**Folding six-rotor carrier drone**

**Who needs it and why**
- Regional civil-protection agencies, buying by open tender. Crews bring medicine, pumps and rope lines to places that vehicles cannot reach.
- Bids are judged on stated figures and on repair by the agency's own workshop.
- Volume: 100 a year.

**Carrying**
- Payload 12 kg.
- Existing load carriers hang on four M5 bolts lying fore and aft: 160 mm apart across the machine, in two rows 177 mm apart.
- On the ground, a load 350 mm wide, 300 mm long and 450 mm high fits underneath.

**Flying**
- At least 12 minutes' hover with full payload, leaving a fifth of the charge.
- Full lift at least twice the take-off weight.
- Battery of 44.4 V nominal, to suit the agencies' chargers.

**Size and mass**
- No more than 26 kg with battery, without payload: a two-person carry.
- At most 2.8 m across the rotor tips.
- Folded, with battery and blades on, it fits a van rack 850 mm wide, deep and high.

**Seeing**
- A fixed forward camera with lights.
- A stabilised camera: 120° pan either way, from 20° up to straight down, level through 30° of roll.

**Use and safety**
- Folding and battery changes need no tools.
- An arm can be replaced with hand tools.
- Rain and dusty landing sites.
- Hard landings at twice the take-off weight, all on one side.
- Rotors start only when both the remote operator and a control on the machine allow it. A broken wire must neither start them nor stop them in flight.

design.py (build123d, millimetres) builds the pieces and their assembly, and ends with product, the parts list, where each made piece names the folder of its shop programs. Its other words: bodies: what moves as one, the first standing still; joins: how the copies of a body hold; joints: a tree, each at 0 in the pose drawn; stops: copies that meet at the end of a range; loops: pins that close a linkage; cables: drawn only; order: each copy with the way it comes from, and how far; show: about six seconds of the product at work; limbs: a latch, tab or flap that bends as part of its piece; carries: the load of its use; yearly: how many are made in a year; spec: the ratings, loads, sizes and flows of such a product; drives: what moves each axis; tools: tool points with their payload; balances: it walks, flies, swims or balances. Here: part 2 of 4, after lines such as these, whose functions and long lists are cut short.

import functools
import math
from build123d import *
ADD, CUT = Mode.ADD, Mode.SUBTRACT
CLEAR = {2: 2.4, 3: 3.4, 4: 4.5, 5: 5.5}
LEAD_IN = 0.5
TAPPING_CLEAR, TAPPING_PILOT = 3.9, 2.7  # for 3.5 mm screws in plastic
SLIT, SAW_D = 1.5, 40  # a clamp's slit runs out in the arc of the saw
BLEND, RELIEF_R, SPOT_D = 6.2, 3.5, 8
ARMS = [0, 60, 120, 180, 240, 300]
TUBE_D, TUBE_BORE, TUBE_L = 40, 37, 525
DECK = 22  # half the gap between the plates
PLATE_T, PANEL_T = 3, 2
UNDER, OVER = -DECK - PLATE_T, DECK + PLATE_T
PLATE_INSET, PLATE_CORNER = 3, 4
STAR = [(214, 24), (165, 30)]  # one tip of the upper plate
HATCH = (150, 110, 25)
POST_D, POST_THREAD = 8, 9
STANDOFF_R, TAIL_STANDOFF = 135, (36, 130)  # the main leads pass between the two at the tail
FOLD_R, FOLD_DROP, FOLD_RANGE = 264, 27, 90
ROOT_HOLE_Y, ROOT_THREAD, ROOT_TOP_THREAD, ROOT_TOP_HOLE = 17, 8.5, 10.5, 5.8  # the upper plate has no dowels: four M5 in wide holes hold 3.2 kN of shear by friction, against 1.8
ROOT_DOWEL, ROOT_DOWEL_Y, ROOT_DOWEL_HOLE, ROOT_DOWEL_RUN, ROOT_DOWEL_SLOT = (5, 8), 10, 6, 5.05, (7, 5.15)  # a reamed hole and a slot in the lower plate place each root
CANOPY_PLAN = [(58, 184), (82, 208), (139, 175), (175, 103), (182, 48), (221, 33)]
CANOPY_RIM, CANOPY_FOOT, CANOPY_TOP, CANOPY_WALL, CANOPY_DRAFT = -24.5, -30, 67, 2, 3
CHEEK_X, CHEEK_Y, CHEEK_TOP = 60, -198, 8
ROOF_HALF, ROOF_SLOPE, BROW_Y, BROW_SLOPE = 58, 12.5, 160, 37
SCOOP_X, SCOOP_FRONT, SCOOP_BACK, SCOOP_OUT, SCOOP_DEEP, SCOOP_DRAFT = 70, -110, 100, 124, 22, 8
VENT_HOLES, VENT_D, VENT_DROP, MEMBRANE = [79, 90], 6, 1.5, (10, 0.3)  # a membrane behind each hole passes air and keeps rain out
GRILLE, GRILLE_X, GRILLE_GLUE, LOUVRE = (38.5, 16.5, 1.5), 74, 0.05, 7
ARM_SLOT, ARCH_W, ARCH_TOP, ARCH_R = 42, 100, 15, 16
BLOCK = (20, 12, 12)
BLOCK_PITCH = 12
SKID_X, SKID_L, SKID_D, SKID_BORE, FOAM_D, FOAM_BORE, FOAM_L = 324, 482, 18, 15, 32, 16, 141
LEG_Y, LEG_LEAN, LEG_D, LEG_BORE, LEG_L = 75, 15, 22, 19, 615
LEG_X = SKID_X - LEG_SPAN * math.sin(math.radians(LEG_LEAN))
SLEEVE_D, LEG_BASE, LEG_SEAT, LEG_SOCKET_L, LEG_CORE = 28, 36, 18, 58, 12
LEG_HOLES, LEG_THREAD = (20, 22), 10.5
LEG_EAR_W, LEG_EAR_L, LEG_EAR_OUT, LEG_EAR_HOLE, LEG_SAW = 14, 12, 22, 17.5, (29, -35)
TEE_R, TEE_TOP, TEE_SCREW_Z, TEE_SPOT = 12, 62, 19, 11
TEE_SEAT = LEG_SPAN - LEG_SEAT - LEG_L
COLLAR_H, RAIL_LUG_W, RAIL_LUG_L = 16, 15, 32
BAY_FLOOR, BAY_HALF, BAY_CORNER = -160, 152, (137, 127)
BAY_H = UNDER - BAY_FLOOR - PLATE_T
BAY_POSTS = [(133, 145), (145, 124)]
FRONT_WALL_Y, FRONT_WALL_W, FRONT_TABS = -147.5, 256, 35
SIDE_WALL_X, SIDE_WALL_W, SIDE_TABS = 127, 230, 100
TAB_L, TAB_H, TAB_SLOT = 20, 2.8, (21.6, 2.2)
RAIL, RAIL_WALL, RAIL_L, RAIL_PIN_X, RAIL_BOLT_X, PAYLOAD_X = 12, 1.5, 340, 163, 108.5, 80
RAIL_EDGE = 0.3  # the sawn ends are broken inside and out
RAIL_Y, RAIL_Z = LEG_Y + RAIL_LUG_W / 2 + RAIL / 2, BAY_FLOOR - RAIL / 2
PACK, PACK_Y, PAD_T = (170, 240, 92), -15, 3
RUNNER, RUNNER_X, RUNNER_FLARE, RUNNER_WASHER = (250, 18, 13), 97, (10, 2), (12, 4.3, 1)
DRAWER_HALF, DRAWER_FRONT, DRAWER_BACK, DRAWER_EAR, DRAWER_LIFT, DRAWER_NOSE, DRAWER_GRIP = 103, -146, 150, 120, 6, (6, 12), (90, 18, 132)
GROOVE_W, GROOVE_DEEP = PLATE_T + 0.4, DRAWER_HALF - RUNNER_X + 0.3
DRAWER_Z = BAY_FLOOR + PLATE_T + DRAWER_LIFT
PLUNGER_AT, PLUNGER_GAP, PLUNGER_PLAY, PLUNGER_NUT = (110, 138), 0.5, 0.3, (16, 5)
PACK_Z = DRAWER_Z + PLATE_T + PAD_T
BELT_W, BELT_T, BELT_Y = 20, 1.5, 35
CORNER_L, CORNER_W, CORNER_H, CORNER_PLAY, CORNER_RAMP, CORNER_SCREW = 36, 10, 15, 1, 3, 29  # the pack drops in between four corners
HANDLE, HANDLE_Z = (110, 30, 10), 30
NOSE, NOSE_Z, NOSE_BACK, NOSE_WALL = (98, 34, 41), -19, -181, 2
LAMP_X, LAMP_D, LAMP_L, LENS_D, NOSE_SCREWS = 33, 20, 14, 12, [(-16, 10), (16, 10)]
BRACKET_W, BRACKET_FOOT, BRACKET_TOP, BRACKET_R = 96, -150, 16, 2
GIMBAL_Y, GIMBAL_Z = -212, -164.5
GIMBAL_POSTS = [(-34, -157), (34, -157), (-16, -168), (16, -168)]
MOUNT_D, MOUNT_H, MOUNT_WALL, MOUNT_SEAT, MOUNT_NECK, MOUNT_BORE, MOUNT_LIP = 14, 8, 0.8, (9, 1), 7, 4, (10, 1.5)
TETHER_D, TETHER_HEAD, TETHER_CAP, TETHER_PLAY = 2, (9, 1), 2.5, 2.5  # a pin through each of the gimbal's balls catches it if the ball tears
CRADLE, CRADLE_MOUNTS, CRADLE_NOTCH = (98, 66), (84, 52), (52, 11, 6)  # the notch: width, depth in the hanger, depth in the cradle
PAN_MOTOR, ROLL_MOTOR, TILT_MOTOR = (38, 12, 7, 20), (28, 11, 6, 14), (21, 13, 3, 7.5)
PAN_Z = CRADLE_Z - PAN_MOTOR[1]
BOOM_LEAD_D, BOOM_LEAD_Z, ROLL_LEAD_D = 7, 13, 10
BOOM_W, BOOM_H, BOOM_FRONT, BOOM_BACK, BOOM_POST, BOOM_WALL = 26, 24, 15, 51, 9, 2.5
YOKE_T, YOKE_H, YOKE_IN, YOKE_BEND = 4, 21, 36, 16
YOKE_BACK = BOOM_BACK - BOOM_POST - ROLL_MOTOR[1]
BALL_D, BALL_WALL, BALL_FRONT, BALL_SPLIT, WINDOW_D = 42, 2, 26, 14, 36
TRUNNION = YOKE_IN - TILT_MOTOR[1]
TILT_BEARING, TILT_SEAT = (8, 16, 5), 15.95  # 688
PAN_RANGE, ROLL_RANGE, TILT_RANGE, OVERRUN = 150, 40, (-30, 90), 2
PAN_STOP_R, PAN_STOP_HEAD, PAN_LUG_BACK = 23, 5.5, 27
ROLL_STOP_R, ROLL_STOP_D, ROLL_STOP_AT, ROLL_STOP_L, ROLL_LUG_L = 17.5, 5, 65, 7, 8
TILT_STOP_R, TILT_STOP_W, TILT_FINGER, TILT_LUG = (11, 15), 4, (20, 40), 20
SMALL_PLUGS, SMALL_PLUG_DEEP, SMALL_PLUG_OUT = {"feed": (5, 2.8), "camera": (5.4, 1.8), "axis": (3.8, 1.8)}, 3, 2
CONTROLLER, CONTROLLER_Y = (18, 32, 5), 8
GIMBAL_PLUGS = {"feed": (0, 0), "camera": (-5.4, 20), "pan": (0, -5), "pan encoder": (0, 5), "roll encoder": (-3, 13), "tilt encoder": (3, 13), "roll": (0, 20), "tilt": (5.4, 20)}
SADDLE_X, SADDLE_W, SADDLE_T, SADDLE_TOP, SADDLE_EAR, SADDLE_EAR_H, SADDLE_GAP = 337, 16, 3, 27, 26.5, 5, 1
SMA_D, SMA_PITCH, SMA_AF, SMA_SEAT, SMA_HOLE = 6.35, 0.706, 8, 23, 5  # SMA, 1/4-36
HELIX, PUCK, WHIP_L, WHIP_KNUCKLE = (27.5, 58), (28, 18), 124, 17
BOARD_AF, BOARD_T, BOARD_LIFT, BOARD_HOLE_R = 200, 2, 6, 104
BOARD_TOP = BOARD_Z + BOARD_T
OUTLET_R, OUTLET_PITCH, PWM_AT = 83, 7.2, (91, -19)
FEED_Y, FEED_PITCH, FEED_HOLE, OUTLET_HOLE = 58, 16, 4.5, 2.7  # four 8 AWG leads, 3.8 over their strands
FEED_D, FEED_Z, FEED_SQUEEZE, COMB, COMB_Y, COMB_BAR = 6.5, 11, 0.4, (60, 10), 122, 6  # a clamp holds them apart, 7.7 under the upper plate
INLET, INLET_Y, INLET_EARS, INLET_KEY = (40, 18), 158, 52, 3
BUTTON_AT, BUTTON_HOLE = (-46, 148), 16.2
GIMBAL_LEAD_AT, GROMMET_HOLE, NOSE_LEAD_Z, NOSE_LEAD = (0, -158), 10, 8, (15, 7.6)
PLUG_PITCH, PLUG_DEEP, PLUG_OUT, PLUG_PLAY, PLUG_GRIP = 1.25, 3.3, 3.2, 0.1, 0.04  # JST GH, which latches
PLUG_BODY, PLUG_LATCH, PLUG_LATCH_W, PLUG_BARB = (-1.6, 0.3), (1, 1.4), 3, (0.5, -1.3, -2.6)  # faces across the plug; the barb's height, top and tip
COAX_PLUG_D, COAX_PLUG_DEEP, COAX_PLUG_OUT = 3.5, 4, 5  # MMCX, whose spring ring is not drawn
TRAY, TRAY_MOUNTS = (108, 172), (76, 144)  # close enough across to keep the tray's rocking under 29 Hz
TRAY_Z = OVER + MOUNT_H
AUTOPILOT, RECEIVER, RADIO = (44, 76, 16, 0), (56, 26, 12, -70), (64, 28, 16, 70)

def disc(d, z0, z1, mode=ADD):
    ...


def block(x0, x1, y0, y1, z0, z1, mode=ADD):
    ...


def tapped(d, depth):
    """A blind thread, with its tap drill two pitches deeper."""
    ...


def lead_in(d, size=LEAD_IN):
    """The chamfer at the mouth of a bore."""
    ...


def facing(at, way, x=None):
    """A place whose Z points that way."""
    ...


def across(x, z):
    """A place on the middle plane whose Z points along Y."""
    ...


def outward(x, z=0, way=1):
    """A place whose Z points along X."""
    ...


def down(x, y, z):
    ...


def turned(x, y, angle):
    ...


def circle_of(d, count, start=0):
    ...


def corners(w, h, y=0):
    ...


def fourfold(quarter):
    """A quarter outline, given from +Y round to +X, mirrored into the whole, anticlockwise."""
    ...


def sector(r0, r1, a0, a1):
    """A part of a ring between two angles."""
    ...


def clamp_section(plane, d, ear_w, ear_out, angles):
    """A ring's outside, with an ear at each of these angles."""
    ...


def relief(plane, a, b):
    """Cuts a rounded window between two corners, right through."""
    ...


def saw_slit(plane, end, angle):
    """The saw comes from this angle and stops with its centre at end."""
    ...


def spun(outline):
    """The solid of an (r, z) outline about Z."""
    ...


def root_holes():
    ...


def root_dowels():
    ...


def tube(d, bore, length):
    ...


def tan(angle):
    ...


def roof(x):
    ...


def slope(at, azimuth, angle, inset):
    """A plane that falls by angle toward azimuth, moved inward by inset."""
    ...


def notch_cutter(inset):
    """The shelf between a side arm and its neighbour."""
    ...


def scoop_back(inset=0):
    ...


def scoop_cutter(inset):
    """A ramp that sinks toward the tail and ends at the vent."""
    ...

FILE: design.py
def cheek_step(inset, foot):
    """An upright step beside the nose camera."""
    with BuildPart() as step:
        block(CHEEK_X - 5, CANOPY_PLAN[1][0], CHEEK_Y - 5, CHEEK_Y + 25, foot, 2 * CHEEK_TOP)
        for azimuth, back in ((180, 0), (-90, 0), (-135, 1.5)):
            split(bisect_by=slope((CHEEK_X, CHEEK_Y, CANOPY_RIM), azimuth, 90 - CANOPY_DRAFT, inset + back), keep=Keep.BOTTOM)
        split(bisect_by=slope((CHEEK_X, CHEEK_Y, CHEEK_TOP - 6), -135, BROW_SLOPE, inset), keep=Keep.BOTTOM)
    return step.part


def canopy_plan(inset):
    with BuildSketch() as plan:
        Polygon(*fourfold(CANOPY_PLAN), align=None)
        if inset:
            offset(amount=-inset, kind=Kind.INTERSECTION)
    return plan.sketch


@functools.cache
def canopy_body(inset, foot):
    """The faceted solid, inset from the outside, from z = foot up."""
    notch, scoop, cheek = notch_cutter(inset), scoop_cutter(inset), cheek_step(inset, foot)
    rings = [Pos(0, 0, z) * canopy_plan(inset + (z - CANOPY_RIM) * tan(CANOPY_DRAFT)) for z in (foot, CANOPY_TOP - inset)]
    with BuildPart() as body:
        loft(rings, ruled=True)
        for s in (1, -1):
            split(bisect_by=slope((s * ROOF_HALF, 0, CANOPY_TOP), 90 - 90 * s, ROOF_SLOPE, inset), keep=Keep.BOTTOM)
            split(bisect_by=slope((0, s * BROW_Y, CANOPY_TOP), 90 * s, BROW_SLOPE, inset), keep=Keep.BOTTOM)
        for cutter in (notch, notch.mirror(Plane.XZ), scoop):
            add([cutter, cutter.mirror(Plane.YZ)], mode=CUT)
        add([cheek, cheek.mirror(Plane.YZ)])
    return body.part


def wall_place(a, b, share, z):
    """A place on the canopy's skirt between two corners of its plan, with Z out of the wall and X along it."""
    along = Vector(b[0] - a[0], b[1] - a[1]).normalized()
    out = Vector(along.Y, -along.X) * math.copysign(1, along.Y * a[0] - along.X * a[1])
    at = Vector(*a) + (Vector(*b) - Vector(*a)) * share - out * (z - CANOPY_RIM) * tan(CANOPY_DRAFT) + Vector(0, 0, z)
    return facing(at, out + Vector(0, 0, tan(CANOPY_DRAFT)), Vector(-out.Y, out.X))


BLOCK_Z = -DECK + BLOCK[2] / 2 + CANOPY_WALL * math.sin(math.radians(CANOPY_DRAFT))
TAIL = CANOPY_PLAN[0]
SKIRT_SCREWS = [wall_place(*[(sx * x, sy * y) for x, y in CANOPY_PLAN[2:4]], 0.44, BLOCK_Z) for sx in (1, -1) for sy in (1, -1)]
SKIRT_SCREWS += [wall_place((-TAIL[0], TAIL[1]), TAIL, share, BLOCK_Z) for share in (0.2, 0.8)]
BLOCK_PLACES = [p * Pos(0, 0, -CANOPY_WALL) * Rot(CANOPY_DRAFT - 90, 0, 0) for p in SKIRT_SCREWS]  # Z up, Y inward
BLOCK_HOLES = [(s * BLOCK_PITCH / 2, BLOCK[1] / 2) for s in (-1, 1)]
VENT_Z = roof(SCOOP_X) - SCOOP_DEEP / 2


def vent_place(side, x, drop=0):
    """On the back wall of a scoop, with Z toward the nose."""
    return facing((side * x, SCOOP_BACK - drop * tan(SCOOP_DRAFT), VENT_Z - drop), scoop_back().z_dir, (side, 0, 0))


VENT_PLACES = [vent_place(side, x, VENT_DROP) for side in (1, -1) for x in VENT_HOLES]


def make_canopy():
    with BuildPart() as canopy:
        add(canopy_body(CANOPY_WALL, CANOPY_FOOT))
        offset(amount=CANOPY_WALL)  # the sheet, drawn over the plug
        split(bisect_by=Plane.XY.offset(CANOPY_RIM))
        add(canopy_body(CANOPY_WALL, CANOPY_FOOT), mode=CUT)
        for angle in ARMS:  # a slot for each arm, open downward so that the canopy lifts off
            with BuildSketch(Plane.YZ.rotated((0, 0, angle)).offset(CANOPY_PLAN[-1][0] + CANOPY_WALL)):
                Circle(ARM_SLOT / 2)
                Rectangle(ARM_SLOT, -2 * CANOPY_RIM, align=(Align.CENTER, Align.MAX))
            extrude(amount=-4 * CANOPY_WALL, mode=CUT)
        with BuildSketch(Plane.XZ.offset(TAIL[1] + CANOPY_WALL)):  # arch for the nose camera
            with Locations((0, ARCH_TOP)):
                RectangleRounded(ARCH_W, ARCH_W, ARCH_R, align=(Align.CENTER, Align.MAX))
        extrude(amount=-4 * CANOPY_WALL, mode=CUT)
        with Locations(*SKIRT_SCREWS):
            disc(CLEAR[3], -2 * CANOPY_WALL, 1, CUT)
        with Locations(*VENT_PLACES):
            disc(VENT_D, -2 * CANOPY_WALL, 1, CUT)
    return canopy.part


def make_vent_grille():
    """A triangular frame with one louvre."""
    with BuildPart() as grille:
        with BuildSketch():
            Polygon((0, -GRILLE[1] / 2), (GRILLE[0], -0.8), (GRILLE[0], 0.8), (0, GRILLE[1] / 2), align=None)
            for s in (-1, 1):
                Polygon((2, s), (GRILLE[0] - 14, s), (2, s * (GRILLE[1] / 2 - 2.5)), align=None, mode=CUT)
        extrude(amount=GRILLE[2])
        with BuildSketch(Plane.XZ.offset(-1)):
            Polygon((0, 0), (GRILLE[0] - 8, 0), (GRILLE[0] - 8, GRILLE[2]), (0, LOUVRE), align=None)
        extrude(amount=2)
    return grille.part


def make_canopy_block():
    """The origin is where the canopy's screw enters."""
    length, deep, high = BLOCK
    lean = high / 2 * tan(CANOPY_DRAFT)
    with BuildPart() as piece:
        with BuildSketch(Plane.YZ):
            Polygon((-lean, -high / 2), (deep, -high / 2), (deep, high / 2), (lean, high / 2), align=None)
        extrude(amount=length / 2, both=True)
        with Locations(Rot(90 - CANOPY_DRAFT, 0, 0)):
            disc(3, -2 * deep, 1, CUT)
        with Locations(*BLOCK_HOLES):
            disc(3, -high, high, CUT)
    return piece.part


# ======== Centre frame
def flat_of(place):
    return place.position.X, place.position.Y


ROOT_SCREWS = [turned(FOLD_R + x, y, angle) for angle in ARMS for x, y in root_holes()]
ROOT_DOWELS, ROOT_SLOTS = [[turned(FOLD_R + x, y, angle) for angle in ARMS] for x, y in root_dowels()]
STANDOFFS = [(s * TAIL_STANDOFF[0], TAIL_STANDOFF[1]) for s in (-1, 1)] + [turned(STANDOFF_R, 0, 150 + 60 * k) for k in range(5)]
COMB_SCREWS = [(s * FEED_PITCH, COMB_Y) for s in (-1, 1)]
BLOCK_SCREWS = [flat_of(p * Pos(*h)) for p in BLOCK_PLACES for h in BLOCK_HOLES]
LEG_SPOTS = corners(2 * LEG_X, 2 * LEG_Y)
LEG_SCREWS = [(x + a, y + b) for x, y in LEG_SPOTS for a, b in corners(*LEG_HOLES)]
POSTS = [spot for x, y in BAY_POSTS for spot in corners(2 * x, 2 * y)]
WALL_SLOTS = [(s * FRONT_TABS, FRONT_WALL_Y, 0) for s in (-1, 1)] + [(x, y, 90) for x, y in corners(2 * SIDE_WALL_X, 2 * SIDE_TABS)]
BOARD_HOLES = circle_of(2 * BOARD_HOLE_R, 6, 30)
INLET_HOLES = [(s * INLET_EARS / 2, INLET_Y) for s in (-1, 1)]
RAIL_BOLTS = corners(2 * RAIL_BOLT_X, 2 * RAIL_Y)
CORNER_HOLES = [(-CORNER_SCREW, CORNER_W / 2), (CORNER_W / 2, -CORNER_SCREW)]
CORNER_PLACES = [Location((x, y, DRAWER_Z + PLATE_T), angle) for (x, y), angle in zip(corners(PACK[0] + 2 * CORNER_PLAY, PACK[1] + 2 * CORNER_PLAY, PACK_Y), (180, 90, 270, 0))]
CORNER_SCREWS = [flat_of(p * Pos(*h)) for p in CORNER_PLACES for h in CORNER_HOLES]
TRAY_HOLES = corners(*TRAY_MOUNTS)
MODULE_HOLES = corners(AUTOPILOT[0] - 14, AUTOPILOT[1] - 14) + [(s * 18, m[3]) for m in (RECEIVER, RADIO) for s in (-1, 1)]
GIMBAL_MOUNTS = corners(*CRADLE_MOUNTS, GIMBAL_Y)


def holes(d, spots):
    with Locations(*spots):
        Circle(d / 2, mode=CUT)


def wall_slots():
    with Locations(*[Location((x, y, 0), angle) for x, y, angle in WALL_SLOTS]):
        SlotOverall(*TAB_SLOT, mode=CUT)


def make_lower_plate():
    with BuildPart() as plate:
        with BuildSketch() as flat:
            add(canopy_plan(PLATE_INSET))
            with Locations((0, NOSE_BACK + NOSE_WALL + 0.5)):
                Rectangle(2 * TAIL[0] - 1, 2 * PLATE_INSET, align=(Align.CENTER, Align.MAX), mode=CUT)
            fillet(flat.vertices().filter_by(lambda v: v.Y > 0 or abs(v.X) > TAIL[0] + 5), PLATE_CORNER)
            holes(CLEAR[4], ROOT_SCREWS + STANDOFFS + POSTS + GIMBAL_POSTS)
            holes(CLEAR[3], BLOCK_SCREWS + BOARD_HOLES + INLET_HOLES)
            holes(CLEAR[5], LEG_SCREWS)
            holes(TAPPING_CLEAR, COMB_SCREWS)
            holes(ROOT_DOWEL_RUN, ROOT_DOWELS)
            with Locations(*[Location(b, math.degrees(math.atan2(b[1] - a[1], b[0] - a[0]))) for a, b in zip(ROOT_DOWELS, ROOT_SLOTS)]):
                SlotOverall(*ROOT_DOWEL_SLOT, mode=CUT)  # each points at its root's other dowel
            holes(BUTTON_HOLE, [BUTTON_AT])
            holes(GROMMET_HOLE, [GIMBAL_LEAD_AT])
            wall_slots()
            with Locations((0, INLET_Y)):
                RectangleRounded(INLET[0] + 0.4, INLET[1] + 0.4, 4, mode=CUT)
        extrude(amount=PLATE_T)
    return plate.part


def make_upper_plate():
    tip = [(x, -y) for x, y in STAR[::-1]] + STAR
    with BuildPart() as plate:
        with BuildSketch() as flat:
            Polygon(*[turned(x, y, angle) for angle in ARMS for x, y in tip], align=None)
            Polygon(*fourfold([(HATCH[0] / 2 - HATCH[2], HATCH[1] / 2), (HATCH[0] / 2, HATCH[1] / 2 - HATCH[2])]), align=None, mode=CUT)
            fillet(flat.vertices(), PLATE_CORNER)
            holes(ROOT_TOP_HOLE, ROOT_SCREWS)
            holes(CLEAR[4], STANDOFFS)
            holes(MOUNT_NECK, TRAY_HOLES)
            with PolarLocations(118, 6):
                SlotOverall(50, 36, rotation=90, mode=CUT)  # the plugs are reached through these
        extrude(amount=PLATE_T)
    return plate.part


def post(length):
    with BuildPart() as piece:
        disc(POST_D, 0, length)
        chamfer(piece.edges().filter_by(GeomType.CIRCLE), 0.3)
        with Locations(down(0, 0, 0), (0, 0, length)):
            tapped(4, POST_THREAD)
    return piece.part


def make_standoff():
    return post(2 * DECK)


def make_avionics_tray():
    with BuildPart() as tray:
        with BuildSketch():
            RectangleRounded(*TRAY, 8)
            holes(MOUNT_NECK, TRAY_HOLES)
            holes(CLEAR[3], MODULE_HOLES)
        extrude(amount=PANEL_T)
    return tray.part


# ======== Battery bay
def make_bay_post():
    return post(BAY_H)


def make_bay_floor():
    with BuildPart() as floor:
        with BuildSketch() as flat:
            Polygon(*fourfold([(BAY_CORNER[0], BAY_HALF), (BAY_HALF, BAY_CORNER[1])]), align=None)
            fillet(flat.vertices(), PLATE_CORNER)
            holes(CLEAR[4], POSTS + RAIL_BOLTS)
            holes(INDEX_PLUNGER_D + 0.2, [PLUNGER_AT])
            wall_slots()
        extrude(amount=PLATE_T)
    return floor.part


def make_battery_drawer():
    ear = RUNNER[0] / 2
    side = [(DRAWER_HALF - DRAWER_NOSE[0], DRAWER_FRONT), (DRAWER_HALF, DRAWER_FRONT + DRAWER_NOSE[1]), (DRAWER_HALF, ear), (DRAWER_EAR, ear), (DRAWER_EAR, DRAWER_BACK)]
    with BuildPart() as drawer:
        with BuildSketch() as flat:
            Polygon(*side, *[(-x, y) for x, y in side[::-1]], align=None)
            fillet(flat.vertices().filter_by(lambda v: abs(v.X) > DRAWER_HALF + 1), PLATE_CORNER)
            holes(6, [(-DRAWER_HALF, ear), (DRAWER_HALF, ear)])  # reliefs, so that the ears seat
            holes(TAPPING_CLEAR, CORNER_SCREWS)
            holes(INDEX_PLUNGER_PIN + PLUNGER_PLAY, [PLUNGER_AT])
            with Locations(*corners(PACK[0] + BELT_T, 2 * BELT_Y)):
                SlotOverall(BELT_W + 6, 4, rotation=90, mode=CUT)
            with Locations((0, DRAWER_GRIP[2])):
                SlotOverall(*DRAWER_GRIP[:2], mode=CUT)
        extrude(amount=PLATE_T)
    return drawer.part


RUNNER_HOLES = [(s * RAIL_Y, RAIL_BOLT_X - RUNNER_X) for s in (-1, 1)]


def make_drawer_runner():
    """Its groove flares at both ends, so that it serves either side. The origin is under the middle of the grooved face."""
    (length, wide, high), (run, rise) = RUNNER, RUNNER_FLARE
    with BuildPart() as runner:
        block(-length / 2, length / 2, 0, wide, 0, high)
        with BuildSketch(Plane.XZ):
            with Locations((0, DRAWER_LIFT + GROOVE_W / 2)):
                Polygon(*fourfold([(length / 2 - run, GROOVE_W / 2), (length / 2, GROOVE_W / 2 + rise)]), align=None)
        extrude(amount=-GROOVE_DEEP, mode=CUT)
        with Locations(*RUNNER_HOLES):
            disc(CLEAR[4], 0, high, CUT)
    return runner.part


def bay_wall(width, tabs, windows):
    """Its tabs stand in slots of the floor and of the lower plate."""
    with BuildPart() as wall:
        with BuildSketch():
            Rectangle(width, BAY_H - 0.2)
            with Locations((-tabs, 0), (tabs, 0)):
                Rectangle(TAB_L, BAY_H + 2 * TAB_H)
            with Locations(*[(x + s * (TAB_L / 2 + 1.5), y) for x, y in corners(2 * tabs, BAY_H - 0.2) for s in (-1, 1)]):
                Circle(1.5, mode=CUT)  # reliefs, so that the shoulders seat
            if windows:
                with GridLocations(width / windows - 6, 0, windows, 1):
                    RectangleRounded(width / windows - 24, BAY_H - 44, 10, mode=CUT)
        extrude(amount=PANEL_T / 2, both=True)
    return wall.part


def make_front_wall():
    return bay_wall(FRONT_WALL_W, FRONT_TABS, 0)


def make_side_wall():
    return bay_wall(SIDE_WALL_W, SIDE_TABS, 3)


def make_payload_rail():
    with BuildPart() as rail:
        Box(RAIL_L, RAIL, RAIL)
        Box(RAIL_L, RAIL - 2 * RAIL_WALL, RAIL - 2 * RAIL_WALL, mode=CUT)
        ends = rail.faces().sort_by(Axis.X)
        chamfer(ends[0].edges() + ends[-1].edges(), RAIL_EDGE)
        with Locations(across(-PAYLOAD_X, 0), across(PAYLOAD_X, 0)):
            disc(CLEAR[5], -RAIL, RAIL, CUT)
        with Locations(*[place for s in (-1, 1) for place in (across(s * RAIL_PIN_X, 0), down(s * RAIL_BOLT_X, 0, 0))]):
            disc(CLEAR[4], -RAIL, 0, CUT)
            disc(SPOT_D, 0, RAIL, CUT)  # the head passes the outer wall and bears on the inner one
    return rail.part


def make_battery_pad():
    with BuildPart() as pad:
        with BuildSketch():
            RectangleRounded(PACK[0] - 10, PACK[1] - 10, 10)
        extrude(amount=PAD_T)
    return pad.part


def make_battery_corner():
    """The pack drops in between four of these on its drawer; its straps keep it down. The origin is in the inside corner."""
    with BuildPart() as corner:
        with BuildSketch():
            Polygon((0, 0), (0, -CORNER_L), (CORNER_W, -CORNER_L), (CORNER_W, CORNER_W), (-CORNER_L, CORNER_W), (-CORNER_L, 0), align=None)
        extrude(amount=CORNER_H)
        chamfer(corner.faces().sort_by(Axis.Z)[-1].edges(), CORNER_RAMP)
        with Locations(*CORNER_HOLES):
            disc(TAPPING_PILOT, 0, CORNER_H - CORNER_RAMP, CUT)
    return corner.part


def make_battery():
    with BuildPart() as pack:
        with BuildSketch(Plane.XZ):
            RectangleRounded(PACK[0], PACK[2], 6, align=(Align.CENTER, Align.MIN))
        extrude(amount=PACK[1] / 2, both=True)
        chamfer(pack.faces().filter_by(Axis.Y).edges(), 2)
        with BuildSketch(Plane.XY.offset(HANDLE_Z)):  # handle, toward the tail
            with Locations((0, PACK[1] / 2)):
                RectangleRounded(HANDLE[0], 2 * HANDLE[1], 14)
                RectangleRounded(HANDLE[0] - 16, 2 * HANDLE[1] - 16, 6, mode=CUT)
        extrude(amount=HANDLE[2])
    return pack.part


def make_battery_strap():
    """Drawn tight round the pack and under the drawer. The origin is on the drawer's underside."""
    high = PACK_Z + PACK[2] - DRAWER_Z
    with BuildPart() as strap:
        with BuildSketch(Plane.XZ) as loop:
            Rectangle(PACK[0], high, align=(Align.CENTER, Align.MIN))
            fillet(loop.vertices().group_by(Axis.Y)[-1], 6)
            fillet(loop.vertices().group_by(Axis.Y)[0], 1)
            inside = loop.face()
            offset(amount=BELT_T)
            add(inside, mode=CUT)
        extrude(amount=BELT_W / 2, both=True)
    return strap.part


# ======== Landing gear
LEG_TOP = Rot(0, LEG_LEAN, 0)  # the lower plate's underside, as the leg socket sees it


def make_leg_socket():
    """The origin is where the leg's axis meets the lower plate."""
    half, rise = LEG_BASE / 2, LEG_BASE / 2 * tan(LEG_LEAN)
    with BuildPart() as socket:
        with BuildSketch(Plane.XZ):
            Polygon((-half, -LEG_SEAT), (half, -LEG_SEAT), (half, -rise), (-half, rise), align=None)
        extrude(amount=half, both=True)
        extrude(clamp_section(Plane.XY.offset(-LEG_SOCKET_L), SLEEVE_D, LEG_EAR_W, LEG_EAR_OUT, [0]), amount=LEG_SOCKET_L - LEG_SEAT)
        relief(Plane.XZ, (SLEEVE_D / 2, LEG_EAR_L - LEG_SOCKET_L), (LEG_BASE, -LEG_SEAT))
        disc(LEG_D, -LEG_SOCKET_L, -LEG_SEAT, CUT)
        disc(LEG_CORE, -LEG_SOCKET_L, half, CUT)
        with Locations(down(0, 0, -LEG_SOCKET_L)):
            lead_in(LEG_D)
        saw_slit(Plane.XZ, LEG_SAW, -90)
        with Locations(across(LEG_EAR_HOLE, LEG_EAR_L / 2 - LEG_SOCKET_L)):
            disc(SPOT_D, LEG_EAR_W / 2, LEG_EAR_W, CUT)
            disc(CLEAR[4], 0, LEG_EAR_W, CUT)
            disc(4, -LEG_EAR_W, 0, CUT)
        with Locations(*[LEG_TOP * Pos(x, y) for x, y in corners(*LEG_HOLES)]):
            tapped(5, LEG_THREAD)
    return socket.part


def make_skid_tee():
    """Slit down to the skid, so that one screw draws it shut on both tubes. The origin is on the skid's axis."""
    half = SLEEVE_D / 2
    with BuildPart() as tee:
        with BuildSketch(Plane.XZ):
            Circle(TEE_R)
            Polygon((-TEE_R, 0), (TEE_R, 0), (half + 1, TEE_SCREW_Z), (half + 1, TEE_TOP), (-half - 1, TEE_TOP), (-half - 1, TEE_SCREW_Z), align=None)
        extrude(amount=SLEEVE_D, both=True)
        disc(SLEEVE_D, -TEE_R, TEE_TOP, Mode.INTERSECT)
        disc(LEG_D, TEE_SEAT, TEE_TOP, CUT)
        with Locations((0, 0, TEE_TOP)):
            lead_in(LEG_D)
        with Locations(across(0, 0)):
            disc(SKID_D, -SLEEVE_D, SLEEVE_D, CUT)
        block(-SLIT / 2, SLIT / 2, -SLEEVE_D, SLEEVE_D, 0, TEE_TOP, CUT)
        with Locations(outward(0, TEE_SCREW_Z)):
            disc(SPOT_D, TEE_SPOT, SLEEVE_D, CUT)
            disc(CLEAR[4], 0, SLEEVE_D, CUT)
            disc(4, -SLEEVE_D, 0, CUT)
    return tee.part


RAIL_OFFSET = turned(RAIL_PIN_X - LEG_X, RAIL_Z - UNDER, -LEG_LEAN)  # the rail's screw, across and along the leg


def make_rail_clamp():
    """The screw that holds the rail also draws the collar shut."""
    with BuildPart() as clamp:
        with BuildSketch() as flat:
            Circle(SLEEVE_D / 2)
            Rectangle(RAIL_LUG_L, RAIL_LUG_W, align=(Align.MAX, Align.CENTER))
            fillet(flat.vertices().filter_by(lambda v: -SLEEVE_D / 2 < v.X < -1), BLEND)
            Circle(LEG_D / 2, mode=CUT)
            Rectangle(RAIL_LUG_L, SLIT, align=(Align.MAX, Align.CENTER), mode=CUT)
        extrude(amount=COLLAR_H / 2, both=True)
        with Locations((0, 0, COLLAR_H / 2), down(0, 0, -COLLAR_H / 2)):
            lead_in(LEG_D)
        with Locations(across(RAIL_OFFSET[0], 0)):
            disc(CLEAR[4], 0, RAIL_LUG_W, CUT)
            disc(4, -RAIL_LUG_W, 0, CUT)
    return clamp.part


def make_skid_sleeve():
    return tube(FOAM_D, FOAM_BORE, FOAM_L)


# ======== Nose camera. Z points forward and Y up.
def make_nose_housing():
    wide, high, deep = NOSE
    with BuildPart() as housing:
        with BuildSketch():
            SlotOverall(wide, high)
        extrude(amount=deep)
        fillet(housing.faces().sort_by(Axis.Z)[-1].edges(), 2.5)
        with BuildSketch():
            SlotOverall(wide - 2 * NOSE_WALL, high - 2 * NOSE_WALL)
        extrude(amount=deep - NOSE_WALL, mode=CUT)
        block(-LAMP_X + 8, LAMP_X - 8, high / 2 - 1, high / 2 + 1.5, 0, deep - 2.5)  # raised pad on the top
        with Locations((-LAMP_X, 0), (LAMP_X, 0)):
            disc(LAMP_D + 4, deep - NOSE_WALL - LAMP_L, deep - NOSE_WALL)
            disc(LAMP_D + 0.3, 0, deep - NOSE_WALL, CUT)
            disc(LAMP_D - 2, 0, deep, CUT)
        disc(LENS_D + 0.3, 0, deep, CUT)
        with Locations(*NOSE_SCREWS):
            block(-4, 4, -4, 6, 0, 12)
            disc(4, 0, 6, CUT)  # for a heat-set insert M3
    return housing.part


def make_nose_cover():
    with BuildPart() as cover:
        with BuildSketch():
            SlotOverall(*NOSE[:2])
            holes(CLEAR[3], NOSE_SCREWS)
        extrude(amount=-NOSE_WALL)
        for less, mode in ((0.4, ADD), (2.4, CUT)):  # a bush that lines the bracket's slot, and lets the lead's plug pass
            with BuildSketch():
                with Locations((0, NOSE_LEAD_Z)):
                    SlotOverall(NOSE_LEAD[0] - less, NOSE_LEAD[1] - less)
            extrude(amount=-NOSE_WALL - PANEL_T - 0.5, mode=mode)
    return cover.part


BRACKET_FRONT, BRACKET_NOTCH = NOSE_BACK + NOSE_WALL, GROMMET_HOLE + 6
BRACKET_HOLES, BRACKET_LEAD = [(x, NOSE_Z + DECK + z) for x, z in NOSE_SCREWS], NOSE_Z + DECK + NOSE_LEAD_Z

def make_nose_bracket():
    """Its foot lies on the lower plate; its upright closes the canopy's arch."""
    front, top = BRACKET_FRONT, BRACKET_TOP + DECK
    with BuildPart() as bracket:
        with BuildSketch(Plane.YZ) as side:
            Polygon((BRACKET_FOOT, 0), (BRACKET_FOOT, PANEL_T), (front + PANEL_T, PANEL_T), (front + PANEL_T, top), (front, top), (front, 0), align=None)
            fillet(side.vertices().sort_by_distance((front, 0))[0], BRACKET_R + PANEL_T)
            fillet(side.vertices().sort_by_distance((front + PANEL_T, PANEL_T))[0], BRACKET_R)
        extrude(amount=BRACKET_W / 2, both=True)
        with Locations(*GIMBAL_POSTS):
            disc(CLEAR[4], 0, PANEL_T, CUT)
        with Locations(GIMBAL_LEAD_AT):
            disc(BRACKET_NOTCH, 0, PANEL_T, CUT)
            block(-BRACKET_NOTCH / 2, BRACKET_NOTCH / 2, 0, BRACKET_NOTCH, 0, PANEL_T, CUT)
        with BuildSketch(Plane.XZ.offset(-front)):
            with Locations(*BRACKET_HOLES):
                Circle(CLEAR[3] / 2)
            with Locations((0, BRACKET_LEAD)):
                SlotOverall(*NOSE_LEAD)
        extrude(amount=-PANEL_T, mode=CUT)
    return bracket.part


def make_lamp():
    with BuildPart() as lamp:
        disc(LAMP_D, -LAMP_L, 0)
        disc(LAMP_D - 3, 0, 4)
        fillet(lamp.edges().sort_by(Axis.Z)[-1], 3.5)
    return lamp.part


def make_nose_camera():
    with BuildPart() as camera:
        block(-9.5, 9.5, -9.5, 9.5, -16, 0)
        disc(LENS_D, 0, 4)
        with Locations((0, 0, 4)):
            lead_in(LENS_D - 5, 1.5)
    return camera.part


# ======== Gimbal
def pair(pitch, angle=0):
    return circle_of(pitch, 2, angle)


def cradle_outline(notch):
    with BuildSketch() as flat:
        RectangleRounded(*CRADLE, 6)
        with Locations((0, -CRADLE[1] / 2)):
            Trapezoid(CRADLE_NOTCH[0], notch, 45, align=(Align.CENTER, Align.MIN), mode=CUT)
        fillet(flat.vertices().filter_by(lambda v: v.Y < 0 and abs(v.X) < CRADLE_NOTCH[0] / 2 + 1), 6)
        holes(MOUNT_NECK, corners(*CRADLE_MOUNTS))
    return flat.sketch


def make_gimbal_hanger():
    """The origin is on the pan axis."""
    spots = [(x, y - GIMBAL_Y) for x, y in GIMBAL_POSTS]
    with BuildPart() as plate:
        with BuildSketch() as flat:
            add(cradle_outline(CRADLE_NOTCH[1]))
            with Locations((0, CRADLE[1] / 2 - 0.5)):
                Rectangle(CRADLE[0] - 18, BRACKET_FOOT - GIMBAL_Y - CRADLE[1] / 2, align=(Align.CENTER, Align.MIN))
            fillet(flat.vertices().group_by(Axis.Y)[-1], PLATE_CORNER)
            holes(CLEAR[4], spots)
            holes(12, [(0, 0)])
        extrude(amount=PANEL_T)
    return plate.part


def make_gimbal_cradle():
    with BuildPart() as plate:
        with BuildSketch():
            add(cradle_outline(CRADLE_NOTCH[2]))
            holes(CLEAR[2], pair(PAN_MOTOR[3]))
            holes(CLEAR[3], [(0, -PAN_STOP_R)])
            holes(8, [(0, 0)])
        extrude(amount=PANEL_T)
    return plate.part


def gimbal_stator(d, length, bore, pitch):
    """Base, windings, bearings and encoder of a hollow-shaft motor."""
    with BuildPart() as stator:
        disc(d, 0, 4)
        disc(d - 5, 4, length - 4)
        disc(bore, 0, length, CUT)
        with Locations(*pair(pitch)):
            disc(2, 0, 3.6, CUT)
    return stator.part


def gimbal_rotor(d, length, bore, pitch):
    with BuildPart() as rotor:
        disc(d, 4.4, length)
        chamfer(rotor.edges().sort_by(Axis.Z)[-1], 0.5)
        disc(d - 4.6, 4, length - 3.8, CUT)
        disc(bore, 0, length, CUT)
        with Locations(*pair(pitch, 90)):
            disc(2, length - 3.6, length, CUT)
    return rotor.part


BOOM_TOP = PAN_Z - GIMBAL_Z
BOOM_ROOM, LID_BLOCK, LID_PLAY = 34, 6.6, 0.1
LID_SCREW_Y = BOOM_ROOM - LID_BLOCK / 2 - 0.3
LID_SCREWS = [facing((s * BOOM_W / 2, LID_SCREW_Y, PANEL_T + LID_BLOCK / 2), (s, 0, 0)) for s in (-1, 1)]  # from the lid's origin; they go in from the sides, clear of the roll motor
PAN_LUG = turned(PAN_STOP_R, 0, PAN_RANGE + OVERRUN)[1] - PAN_STOP_HEAD / 2  # half widths
ROLL_LUG = turned(ROLL_STOP_R, 0, ROLL_STOP_AT - ROLL_RANGE - OVERRUN)[1] - ROLL_STOP_D / 2


def make_gimbal_boom():
    """From the pan motor back and down to the roll motor. The origin is where the three axes cross."""
    half, low, front = BOOM_W / 2, BOOM_TOP - BOOM_H + PANEL_T, BOOM_BACK - BOOM_POST
    with BuildPart() as boom:
        block(-half, half, -BOOM_FRONT, BOOM_BACK, low, BOOM_TOP)
        fillet(boom.edges().filter_by(Axis.Z).group_by(Axis.Y)[0], 4)
        block(-half, half, front, BOOM_BACK, 0, low)
        fillet(boom.edges().filter_by(Axis.X).group_by(Axis.Z)[-1].sort_by(Axis.Y)[-1], 8)
        with Locations(across(0, 0)):
            disc(ROLL_MOTOR[0], front, BOOM_BACK)
            disc(ROLL_LEAD_D, front, BOOM_BACK, CUT)
        with BuildSketch(Plane.XY.offset(BOOM_TOP)):  # this lug meets a screw's head under the cradle
            Rectangle(2 * PAN_LUG, PAN_LUG_BACK, align=(Align.CENTER, Align.MIN))
            Circle(PAN_MOTOR[0] / 2 + 0.8, mode=CUT)
        extrude(amount=PAN_MOTOR[1] - 0.5)
        block(-ROLL_LUG, ROLL_LUG, front - ROLL_LUG_L, front, ROLL_STOP_R - ROLL_STOP_D / 2, ROLL_STOP_R + ROLL_STOP_D / 2)  # and this one the yoke's two pegs
        block(BOOM_WALL - half, half - BOOM_WALL, BOOM_WALL - BOOM_FRONT, BOOM_ROOM, low, BOOM_TOP - BOOM_WALL, CUT)
        disc(PAN_MOTOR[2], low, BOOM_TOP, CUT)
        with Locations(*pair(PAN_MOTOR[3], 90)):
            disc(CLEAR[2], low, BOOM_TOP, CUT)
        with Locations(*[across(x, 0) for x, _ in pair(ROLL_MOTOR[3])]):
            disc(CLEAR[2], front, BOOM_BACK, CUT)
        with Locations(across(0, low + BOOM_LEAD_Z)):
            disc(BOOM_LEAD_D, BOOM_ROOM, BOOM_BACK, CUT)
        block(-BOOM_LEAD_D / 2, BOOM_LEAD_D / 2, BOOM_BACK - 5, BOOM_BACK, 0, low + BOOM_LEAD_Z, CUT)  # channel for the leads
        with Locations(*[Pos(0, 0, low - PANEL_T) * place for place in LID_SCREWS]):
            disc(2.5, -BOOM_WALL, 0, CUT)
    return boom.part


def make_boom_lid():
    with BuildPart() as lid:
        block(-BOOM_W / 2, BOOM_W / 2, -BOOM_FRONT, BOOM_BACK - BOOM_POST - 0.3, 0, PANEL_T)
        fillet(lid.edges().filter_by(Axis.Z).group_by(Axis.Y)[0], 4)
        with Locations((0, LID_SCREW_Y, PANEL_T + LID_BLOCK / 2)):
            Box(BOOM_W - 2 * (BOOM_WALL + LID_PLAY), LID_BLOCK, LID_BLOCK)
        with Locations(LID_SCREWS[0]):
            disc(1.7, -BOOM_W, 0, CUT)
    return lid.part


def make_gimbal_controller():
    """The origin is on the pan axis."""
    with BuildPart() as board:
        with Locations((0, CONTROLLER_Y)):
            Box(*CONTROLLER, align=(Align.CENTER, Align.CENTER, Align.MIN))
        for name, (x, y) in GIMBAL_PLUGS.items():
            with Locations((x, y, CONTROLLER[2])):
                Box(*SMALL_PLUGS.get(name, SMALL_PLUGS["axis"]), 2 * SMALL_PLUG_DEEP, mode=CUT)
    return board.part


def small_plug(kind):
    wide, thick = SMALL_PLUGS[kind]
    with BuildPart() as plug:
        block(-wide / 2, wide / 2, -(thick + PLUG_GRIP) / 2, (thick + PLUG_GRIP) / 2, -SMALL_PLUG_DEEP, SMALL_PLUG_OUT)
    return plug.part


PIVOT_BODY, PIVOT_SHOULDER, PIVOT_BORE, PIVOT_PITCH, PIVOT_THREAD = TILT_MOTOR[1] - 0.5, 10, 6.4, 14, 3.5
PIVOT_SLOT, PIVOT_LEAD = (3, 5), 3  # width and depth of the slot, and depth of the lead in it


def make_gimbal_yoke():
    out = YOKE_IN + YOKE_T
    with BuildPart() as yoke:
        with BuildSketch() as plan:
            Rectangle(2 * out, YOKE_BACK, align=(Align.CENTER, Align.MIN))
            fillet(plan.vertices().group_by(Axis.Y)[-1], YOKE_BEND)
            with BuildSketch(mode=CUT) as gap:
                Rectangle(2 * YOKE_IN, YOKE_BACK - YOKE_T, align=(Align.CENTER, Align.MIN))
                fillet(gap.vertices().group_by(Axis.Y)[-1], YOKE_BEND - YOKE_T)
        extrude(amount=YOKE_H / 2, both=True)
        for side, pitch in ((1, TILT_MOTOR[3]), (-1, PIVOT_PITCH)):
            with Locations(outward(0, 0, side)):
                disc(YOKE_H, YOKE_IN, out)
                with Locations(*pair(pitch, 90)):
                    disc(CLEAR[2], YOKE_IN, out, CUT)
                    disc(4.4, out - 2, out, CUT)
        with Locations(across(0, 0)):
            disc(BOOM_LEAD_D, 0, YOKE_BACK, CUT)
            with Locations(*pair(ROLL_MOTOR[3], 90)):
                disc(CLEAR[2], 0, YOKE_BACK, CUT)
        with Locations(*[across(*turned(0, ROLL_STOP_R, s * ROLL_STOP_AT)) for s in (-1, 1)]):  # pegs that end the roll
            disc(ROLL_STOP_D, YOKE_BACK, YOKE_BACK + ROLL_STOP_L)
        low, high = [turned(TILT_STOP_R[1], 0, angle) for angle in TILT_FINGER]
        with BuildSketch(Plane.YZ.offset(-TRUNNION)):  # a finger between the shell's two lugs ends the tilt
            add(sector(*TILT_STOP_R, *TILT_FINGER))
            Polygon(low, (YOKE_BACK, low[1]), (YOKE_BACK, high[1]), high, align=None)
        extrude(amount=TILT_STOP_W)
    return yoke.part


def make_tilt_pivot():
    """Faces the tilt motor across the camera. The camera's plug passes straight through it; the lead is then laid in the slot, which the yoke closes."""
    with BuildPart() as pivot:
        disc(TILT_MOTOR[0], 0, PIVOT_BODY)
        disc(PIVOT_SHOULDER, PIVOT_BODY, TILT_MOTOR[1])
        disc(TILT_BEARING[0], TILT_MOTOR[1], TILT_MOTOR[1] + TILT_BEARING[2])
        chamfer(pivot.edges().sort_by(Axis.Z)[-1], 0.3)
        disc(PIVOT_BORE, 0, 2 * TILT_MOTOR[1], CUT)
        block(-PIVOT_SLOT[0] / 2, PIVOT_SLOT[0] / 2, 0, TILT_MOTOR[0], 0, PIVOT_SLOT[1], CUT)
        with Locations(*[down(x, y, 0) for x, y in pair(PIVOT_PITCH)]):
            tapped(2, PIVOT_THREAD)
    return pivot.part


SENSOR_D, SENSOR_BACK, SENSOR_FRONT, SENSOR_SEAT, SENSOR_GLUE, APERTURE_D = 22, -4, 23, 18, 0.1, 18
WINDOW_T, WINDOW_SEAT_D, BEZEL_EDGE = 1.5, WINDOW_D + 0.3, 1
SKIRT_D, SKIRT_BORE, SKIRT_BACK, SKIRT_NOTCH = BALL_D - 2 * BALL_WALL - 0.3, 33, 0.5, (TILT_MOTOR[0] + 0.6, 11)  # notched for the shell's two bosses
BEZEL_SCREW_Z, BEZEL_SCREW_R = 9, BALL_D / 2 - 0.3
BEZEL_SCREWS = [facing((*turned(BEZEL_SCREW_R, 0, angle), BEZEL_SCREW_Z), (*turned(1, 0, angle), 0)) for angle in (-60, -120)]  # under the camera
LENS = facing((0, 0, 0), (0, -1, 0), (1, 0, 0))  # Z points forward from the tilt axis, and Y up
CAMERA_PORT = outward(-SENSOR_D / 2, 0, -1)


def make_camera_shell():
    seat = TILT_BEARING[2] - TRUNNION
    with BuildPart() as shell:
        for d, mode in ((BALL_D, ADD), (BALL_D - 2 * BALL_WALL, CUT)):
            with BuildSketch() as half:
                Circle(d / 2)
                Rectangle(d, BALL_SPLIT, align=(Align.CENTER, Align.MAX))
                with Locations((0, -BALL_SPLIT)):
                    Rectangle(2 * d, d, align=(Align.CENTER, Align.MAX), mode=CUT)
                split(bisect_by=Plane.YZ)
            revolve(axis=Axis.Y, mode=mode)
        with Locations(outward(0)):
            disc(TILT_MOTOR[0], seat + 1.5, -TRUNNION)
            disc(TILT_MOTOR[0], -seat - 1.5, TRUNNION)
            disc(TILT_SEAT, -TRUNNION, seat, CUT)
            disc(TILT_BEARING[1] - 1.2, -TRUNNION, 0, CUT)
            disc(TILT_BEARING[1], 0, TRUNNION - 3, CUT)
            with Locations(*pair(TILT_MOTOR[3])):
                disc(CLEAR[2], 0, TRUNNION, CUT)
        with BuildSketch(Plane.YZ.offset(-TRUNNION)):  # lugs that meet the yoke's finger
            for start in (TILT_FINGER[0] - TILT_RANGE[1] - OVERRUN - TILT_LUG, TILT_FINGER[1] - TILT_RANGE[0] + OVERRUN):
                add(sector(TILT_MOTOR[0] / 2 - 1, TILT_STOP_R[1], start, start + TILT_LUG))
        extrude(amount=TILT_STOP_W)
        with Locations(*[LENS * place for place in BEZEL_SCREWS]):
            disc(CLEAR[2], -BALL_WALL, 0, CUT)
            disc(4.4, 0, BALL_WALL, CUT)
    return shell.part


def make_camera_bezel():
    """The camera's heat sink: the camera is bonded in it with thermal epoxy, and its skirt spreads the 2 W under the shell."""
    with BuildPart() as bezel:
        disc(BALL_D, BALL_SPLIT, BALL_FRONT)
        chamfer(bezel.edges().sort_by(Axis.Z)[-1], BEZEL_EDGE)
        disc(SKIRT_D, SKIRT_BACK, BALL_SPLIT)
        chamfer(bezel.edges().sort_by(Axis.Z)[0], LEAD_IN)
        disc(SKIRT_BORE, 0, SENSOR_SEAT, CUT)
        disc(SENSOR_D + SENSOR_GLUE, 0, SENSOR_FRONT, CUT)
        disc(APERTURE_D, 0, BALL_FRONT, CUT)
        disc(WINDOW_SEAT_D, BALL_FRONT - WINDOW_T, BALL_FRONT, CUT)
        block(-BALL_D, BALL_D, -SKIRT_NOTCH[0] / 2, SKIRT_NOTCH[0] / 2, 0, SKIRT_NOTCH[1], CUT)
        with Locations(*BEZEL_SCREWS):
            disc(2, -BEZEL_SCREW_R / 2, 0, CUT)
    return bezel.part


def make_gimbal_camera():
    """Its socket lies on the tilt axis, facing the pivot."""
    with BuildPart() as camera:
        disc(SENSOR_D, SENSOR_BACK, SENSOR_FRONT)
        with Locations(CAMERA_PORT):
            Box(*SMALL_PLUGS["camera"], 2 * SMALL_PLUG_DEEP, mode=CUT)
    return camera.part


def round_part(d, z0, z1):
    with BuildPart() as piece:
        disc(d, z0, z1)
    return piece.part


# ======== Antennas
def make_antenna_saddle():
    """Half of a clamp round the arm; a hexagon pocket keeps the jack from turning."""
    with BuildPart() as saddle:
        with Locations(outward(0)):
            disc(TUBE_D + 2 * SADDLE_T, -SADDLE_W / 2, SADDLE_W / 2)
        block(-SADDLE_W / 2, SADDLE_W / 2, -SADDLE_EAR - 4, SADDLE_EAR + 4, 0, SADDLE_EAR_H + SADDLE_GAP / 2)
        disc(SADDLE_W - 1, 0, SADDLE_TOP)
        with Locations(outward(0)):
            disc(TUBE_D, -SADDLE_W, SADDLE_W, CUT)
        split(bisect_by=Plane.XY.offset(SADDLE_GAP / 2))
        with BuildSketch():
            RegularPolygon(SMA_AF / 2 + 0.15, 6, major_radius=False)
        extrude(amount=SMA_SEAT, mode=CUT)
        disc(SMA_D + 0.25, 0, SADDLE_TOP, CUT)
        with Locations((0, -SADDLE_EAR), (0, SADDLE_EAR)):
            disc(CLEAR[3], 0, SADDLE_TOP, CUT)
    return saddle.part


def make_antenna_jack():
    with BuildPart() as jack:
        with BuildSketch(Plane.XY.offset(SMA_SEAT)):
            RegularPolygon(SMA_AF / 2, 6, major_radius=False)
        extrude(amount=-2.4)
        disc(SMA_D, SMA_SEAT, SADDLE_TOP + 6)
        disc(4, TUBE_BORE / 2 - 1, SMA_SEAT)
    return jack.part


def antenna(d, height):
    with BuildPart() as body:
        spun([(0, 0), (d / 2 - 4, 0), (d / 2, 5), (d / 2, height), (0, height)])
        fillet(body.edges().sort_by(Axis.Z)[-1], 2)
        disc(SMA_D, 0, 7, CUT)
    return body.part


def make_whip_base():
    with BuildPart() as base:
        spun([(0, 0), (7, 0), (7, 10), (5, WHIP_KNUCKLE + 3), (0, WHIP_KNUCKLE + 3)])
        disc(SMA_D, 0, 7, CUT)
        block(-7, 7, -2.1, 2.1, WHIP_KNUCKLE - 4, WHIP_L, CUT)
    return base.part


def make_whip():
    """Tilts in its base, to lie along the arm for folding."""
    with BuildPart() as whip:
        spun([(0, WHIP_KNUCKLE + 7.5), (3.5, WHIP_KNUCKLE + 7.5), (2.8, 70), (1.8, WHIP_L), (0, WHIP_L)])
        with BuildSketch(Plane.XZ):
            with Locations((0, WHIP_KNUCKLE + 5)):
                SlotCenterToCenter(10, 5.6, rotation=90)
        extrude(amount=2, both=True)
    return whip.part


# ======== Electrics
OUTLETS = [Rot(0, 0, angle) * Pos(OUTLET_R, 0, BOARD_TOP) for angle in ARMS]
PWM_SOCKETS = [Rot(0, 0, angle) * Pos(*PWM_AT, BOARD_TOP) * Rot(0, 0, -90) for angle in ARMS]
RAIL_X = 62  # these sockets stand under the gaps beside the tray
RAILS = {"5 V A": (RAIL_X, -26, -90), "motors 1 4": (RAIL_X, -11, -90), "motors 2 5": (RAIL_X, 6, -90), "radio": (RAIL_X, 30, -90),
         "5 V B": (-RAIL_X, -13, 90), "motors 3 6": (-RAIL_X, 3, 90), "permit": (-RAIL_X, 17, 90), "arming": (-RAIL_X, 30, 90), "nose": (12, -62, 180), "gimbal": (-12, -62, 180)}
# The number of poles codes each plug: it fits no socket within its reach that is wired otherwise. A motor lead carries two opposite rotors, so that losing it leaves the aircraft in balance.
POLES = {"permit": 2, "PWM": 3, "link": 3, "radio link": 3, "arming": 4, "position": 4, "receiver": 4, "radio": 5, "5 V A": 6, "5 V B": 6, "nose": 7, "gimbal": 7,
         "motors 1 4": 8, "motors 2 5": 9, "motors 3 6": 10}
RAIL_SOCKETS = {name: Location((x, y, BOARD_TOP), angle) for name, (x, y, angle) in RAILS.items()}
FEEDS = [(k * FEED_PITCH / 2, FEED_Y) for k in (-3, -1, 1, 3)]  # minus on the left and plus on the right, so that no two leads cross
SOCKET_H, SOCKET_T, OUTLET, OUTLET_PLUG_L = 4.1, 4.25, (18, 15.5, 8.2), 9
MODULE_Z = TRAY_Z + PANEL_T


def port(module, side, y):
    """A socket in the side of a box on the tray, from the box's own origin."""
    return facing((side * module[0] / 2, y, module[2] / 2), (side, 0, 0), (0, side, 0))


PORTS = {AUTOPILOT: {**{name: (side, RAILS[name][1]) for side, names in ((1, ("5 V A", "motors 1 4", "motors 2 5")), (-1, ("5 V B", "motors 3 6"))) for name in names},
                     "link": (1, 22), "position": (-1, -26)},
         RECEIVER: {"receiver": (-1, 6)}, RADIO: {"radio": (1, 7), "radio link": (1, -7), "permit": (-1, -7)}}
COAX_PORTS = {AUTOPILOT: {}, RECEIVER: {"position": (-1, -7), "heading": (1, -7)}, RADIO: {"whip": (-1, 7)}}
PORT, COAX_PORT = [{name: Pos(0, module[3], MODULE_Z) * port(module, *at) for module, ports in table.items() for name, at in ports.items()} for table in (PORTS, COAX_PORTS)]


def make_power_board():
    with BuildPart() as board:
        with BuildSketch():
            RegularPolygon(BOARD_AF / 2, 6, major_radius=False, rotation=30)
            holes(3.2, BOARD_HOLES)
            holes(FEED_HOLE, FEEDS)
            holes(OUTLET_HOLE, [turned(OUTLET_R, s * OUTLET_PITCH / 2, angle) for angle in ARMS for s in (-1, 1)])
        extrude(amount=BOARD_T)
    return board.part


def feed_grooves():
    """Cuts the four leads' seats, which are a little smaller than the leads."""
    with Locations(*[facing((x, s * COMB[1] / 2, 0), (0, s, 0)) for x, _ in FEEDS for s in (-1, 1)]):
        disc(FEED_D - FEED_SQUEEZE, -COMB[1] / 2, 0, CUT)
        lead_in(FEED_D - FEED_SQUEEZE, 1)


def make_feed_clamp():
    """Stands on the lower plate. The origin is at the height of the leads."""
    (length, thick), foot = COMB, -DECK - FEED_Z
    with BuildPart() as clamp:
        block(-length / 2, length / 2, -thick / 2, thick / 2, foot, 0)
        feed_grooves()
        with BuildSketch(Plane.XZ):
            with Locations((0, foot / 2)):
                RectangleRounded(2 * FEED_PITCH - thick, -foot - 14, RELIEF_R)
        extrude(amount=thick, both=True, mode=CUT)
        with Locations(*[(x, 0) for x, _ in COMB_SCREWS]):
            disc(TAPPING_PILOT, foot, 0, CUT)
    return clamp.part


def make_clamp_bar():
    length, thick = COMB
    with BuildPart() as bar:
        block(-length / 2, length / 2, -thick / 2, thick / 2, 0, COMB_BAR)
        feed_grooves()
        with Locations(*[(x, 0) for x, _ in COMB_SCREWS]):
            disc(TAPPING_CLEAR, 0, COMB_BAR, CUT)
    return bar.part


def plug_width(poles):
    return (poles + 1) * PLUG_PITCH


def plug_seat(poles):
    """Cuts a socket's mouth, with the window that the plug's barb snaps into."""
    half, wall = (plug_width(poles) + PLUG_PLAY) / 2, PLUG_LATCH[1] + PLUG_PLAY
    block(-half, half, PLUG_BODY[0] - PLUG_PLAY / 2, wall, -PLUG_DEEP, 0, CUT)
    block(-PLUG_LATCH_W / 2 - PLUG_PLAY, PLUG_LATCH_W / 2 + PLUG_PLAY, wall, SOCKET_T / 2, PLUG_BARB[2] - PLUG_PLAY, PLUG_BARB[1] + PLUG_PLAY, CUT)


def module_holes(module):
    return [(x, y - module[3]) for x, y in MODULE_HOLES if abs(y - module[3]) < module[1] / 2]


def make_module(module):
    with BuildPart() as case:
        with BuildSketch():
            RectangleRounded(*module[:2], 1.5)
        extrude(amount=module[2])
        chamfer(case.faces().sort_by(Axis.Z)[-1].edges(), 1)
        with Locations(*module_holes(module)):
            disc(3, 0, 5, CUT)
        for name, at in PORTS[module].items():
            with Locations(port(module, *at)):
                plug_seat(POLES[name])
        for at in COAX_PORTS[module].values():
            with Locations(port(module, *at)):
                disc(COAX_PLUG_D, -COAX_PLUG_DEEP, 0, CUT)
    return case.part


@functools.cache
def signal_socket(poles):
    with BuildPart() as socket:
        Box(plug_width(poles) + 2, SOCKET_T, SOCKET_H, align=(Align.CENTER, Align.CENTER, Align.MIN))
        with Locations((0, 0, SOCKET_H)):
            plug_seat(poles)
    return socket.part


@functools.cache
def signal_plug(poles):
    """Its latch is pressed in to release it. The origin is in the socket's mouth."""
    half, (back, face), (barb, top, tip), root = plug_width(poles) / 2, PLUG_LATCH, PLUG_BARB, PLUG_OUT - 0.8
    with BuildPart() as plug:
        block(-half, half, *PLUG_BODY, -PLUG_DEEP, PLUG_OUT)
        with BuildSketch(Plane.YZ):
            Polygon((0, root), (back, root), (back, tip), (face, tip), (face + barb, top), (face, top), (face, PLUG_OUT), (0, PLUG_OUT), align=None)
        extrude(amount=PLUG_LATCH_W / 2, both=True)
    return plug.part


def keyed(x, wide, high, z):
    """The section of an XT60, with two corners cut off so that it goes in one way only."""
    with BuildSketch(Plane.YZ.offset(x)) as section:
        with Locations((0, z)):
            Rectangle(wide, high)
        chamfer(section.vertices().group_by(Axis.X)[0], high / 4)
    return section.sketch


def make_arm_outlet():
    long, wide, high = OUTLET
    with BuildPart() as outlet:
        block(-2, long - 2, -wide / 2, wide / 2, 0, high)
        extrude(keyed(long - 2, wide - 2, high - 2, high / 2), amount=-7, mode=CUT)
    return outlet.part


def make_arm_plug():
    long, wide, high = OUTLET
    with BuildPart() as plug:
        extrude(keyed(long - 2, wide, high, high / 2), amount=OUTLET_PLUG_L)
        extrude(keyed(long - 2, wide - 2 + PLUG_GRIP, high - 2 + PLUG_GRIP, high / 2), amount=-7)
    return plug.part


INLET_H, INLET_PLUG_H = 16, 24


def make_battery_inlet():
    """The origin is on the upper face of the lower plate."""
    with BuildPart() as inlet:
        with BuildSketch(Plane.XY.offset(-PLATE_T)):
            RectangleRounded(*INLET, 4)
        extrude(amount=INLET_H)
        with BuildSketch():
            SlotCenterToCenter(INLET_EARS, 9)
            holes(3, pair(INLET_EARS))
        extrude(amount=5)
        with BuildSketch(Plane.XY.offset(-PLATE_T)):
            RectangleRounded(INLET[0] - 3, INLET[1] - 3, 3)
            with Locations((0, INLET[1] / 2 - INLET_KEY)):  # a rib lets the plug in one way round only
                Rectangle(INLET_KEY, INLET_KEY, mode=CUT)
        extrude(amount=10, mode=CUT)
    return inlet.part


def make_battery_plug():
    with BuildPart() as plug:
        with BuildSketch(Plane.XY.offset(-PLATE_T)):
            RectangleRounded(*INLET, 4)
        extrude(amount=-INLET_PLUG_H)
        with BuildSketch(Plane.XY.offset(-PLATE_T)):
            RectangleRounded(INLET[0] - 3 + PLUG_GRIP, INLET[1] - 3 + PLUG_GRIP, 3)
            with Locations((0, INLET[1] / 2 - INLET_KEY)):
                Rectangle(INLET_KEY + 2 * PLUG_PLAY, INLET_KEY + 2 * PLUG_PLAY, mode=CUT)
        extrude(amount=10)
    return plug.part


def make_grommet():
    with BuildPart() as grommet:
        disc(GROMMET_HOLE + 4, -1.5, PLATE_T + 1.5)
        fillet(grommet.edges().filter_by(GeomType.CIRCLE), 1)
        disc(GROMMET_HOLE + 4, 0, PLATE_T, CUT)
        disc(GROMMET_HOLE, 0, PLATE_T)
        disc(GROMMET_HOLE - 3, -2, PLATE_T + 2, CUT)
    return grommet.part


def damper_ball(lower, upper):
    """Its necks are drawn through holes in two plates, so thick. The origin is on the lower plate."""
    seat, foot = MOUNT_SEAT
    with BuildPart() as ball:
        with BuildSketch(Plane.XZ):
            with Locations((0, MOUNT_H / 2)):
                SlotOverall(MOUNT_D, MOUNT_H - 2 * foot)
                SlotOverall(MOUNT_D - 2 * MOUNT_WALL, MOUNT_H - 2 * (foot + MOUNT_WALL), mode=CUT)
            split(bisect_by=Plane.YZ)
        revolve(axis=Axis.Z)
        for end, plate in ((down(0, 0, 0), lower), (Pos(0, 0, MOUNT_H), upper)):
            with Locations(end):
                disc(seat, -foot - MOUNT_WALL / 2, 0)
                disc(MOUNT_NECK, 0, plate)
                disc(MOUNT_LIP[0], plate, plate + MOUNT_LIP[1])
        disc(MOUNT_BORE, -MOUNT_H, 2 * MOUNT_H, CUT)
    return ball.part


TETHER_TOP, TETHER_END = MOUNT_H + PANEL_T + MOUNT_LIP[1], -PANEL_T - MOUNT_LIP[1] - TETHER_PLAY - TETHER_CAP


def make_tether_pin():
    """It sticks in the ball's upper neck, and passes the lower one freely."""
    with BuildPart() as pin:
        disc(TETHER_HEAD[0], TETHER_TOP, TETHER_TOP + TETHER_HEAD[1])
        disc(MOUNT_BORE + 0.2, MOUNT_H, TETHER_TOP)
        disc(TETHER_D + PLUG_GRIP, TETHER_END, MOUNT_H)
    return pin.part


# ======== Standard parts
def key_socket(across_flats, top, deep):
    with BuildSketch(Plane.XY.offset(top)) as hexagon:
        RegularPolygon(across_flats / 2, 6, major_radius=False)
    extrude(hexagon.sketch, amount=-deep, mode=CUT)


@functools.cache
def button_screw(d, length):
    """ISO 7380"""
    head, high, key = {3: (5.7, 1.65, 2), 4: (7.6, 2.2, 2.5), 5: (9.5, 2.75, 3)}[d]
    with BuildPart() as screw:
        spun([(0, -length), (d / 2, -length), (d / 2, 0), (head / 2, 0), (head / 2, 0.2 * high), (0.4 * head, 0.65 * high), (0.26 * head, high), (0, high)])
        key_socket(key, high, 0.6 * high)
    return screw.part


@functools.cache
def cap_screw(d, length):
    """ISO 4762"""
    head, key = {2: (3.8, 1.5), 3: (5.5, 2.5), 4: (7, 3)}[d]
    with BuildPart() as screw:
        disc(d, -length, 0)
        disc(head, 0, d)
        key_socket(key, d, 0.55 * d)
    return screw.part


def tapping(d, length):
    head, high = {2.2: (4.2, 1.8), 3.5: (6.6, 2.9)}[d]
    with BuildPart() as screw:
        spun([(0, -length), (d / 10, -length), (d / 2, 0.8 * d - length), (d / 2, 0), (head / 2, 0), (head / 2, 0.57 * high), (head / 3, high), (0, high)])
    return screw.part


def nut(d, across_flats, high, collar=0):
    with BuildPart() as piece:
        with BuildSketch():
            RegularPolygon(across_flats / 2, 6, major_radius=False)
        extrude(amount=high)
        if collar:
            disc(0.92 * across_flats, high, high + collar)
        disc(d, 0, high + collar, CUT)
    return piece.part


def dowel(d, length):
    with BuildPart() as pin:
        disc(d, 0, length)
        chamfer(pin.edges().filter_by(GeomType.CIRCLE), d / 10)
    return pin.part
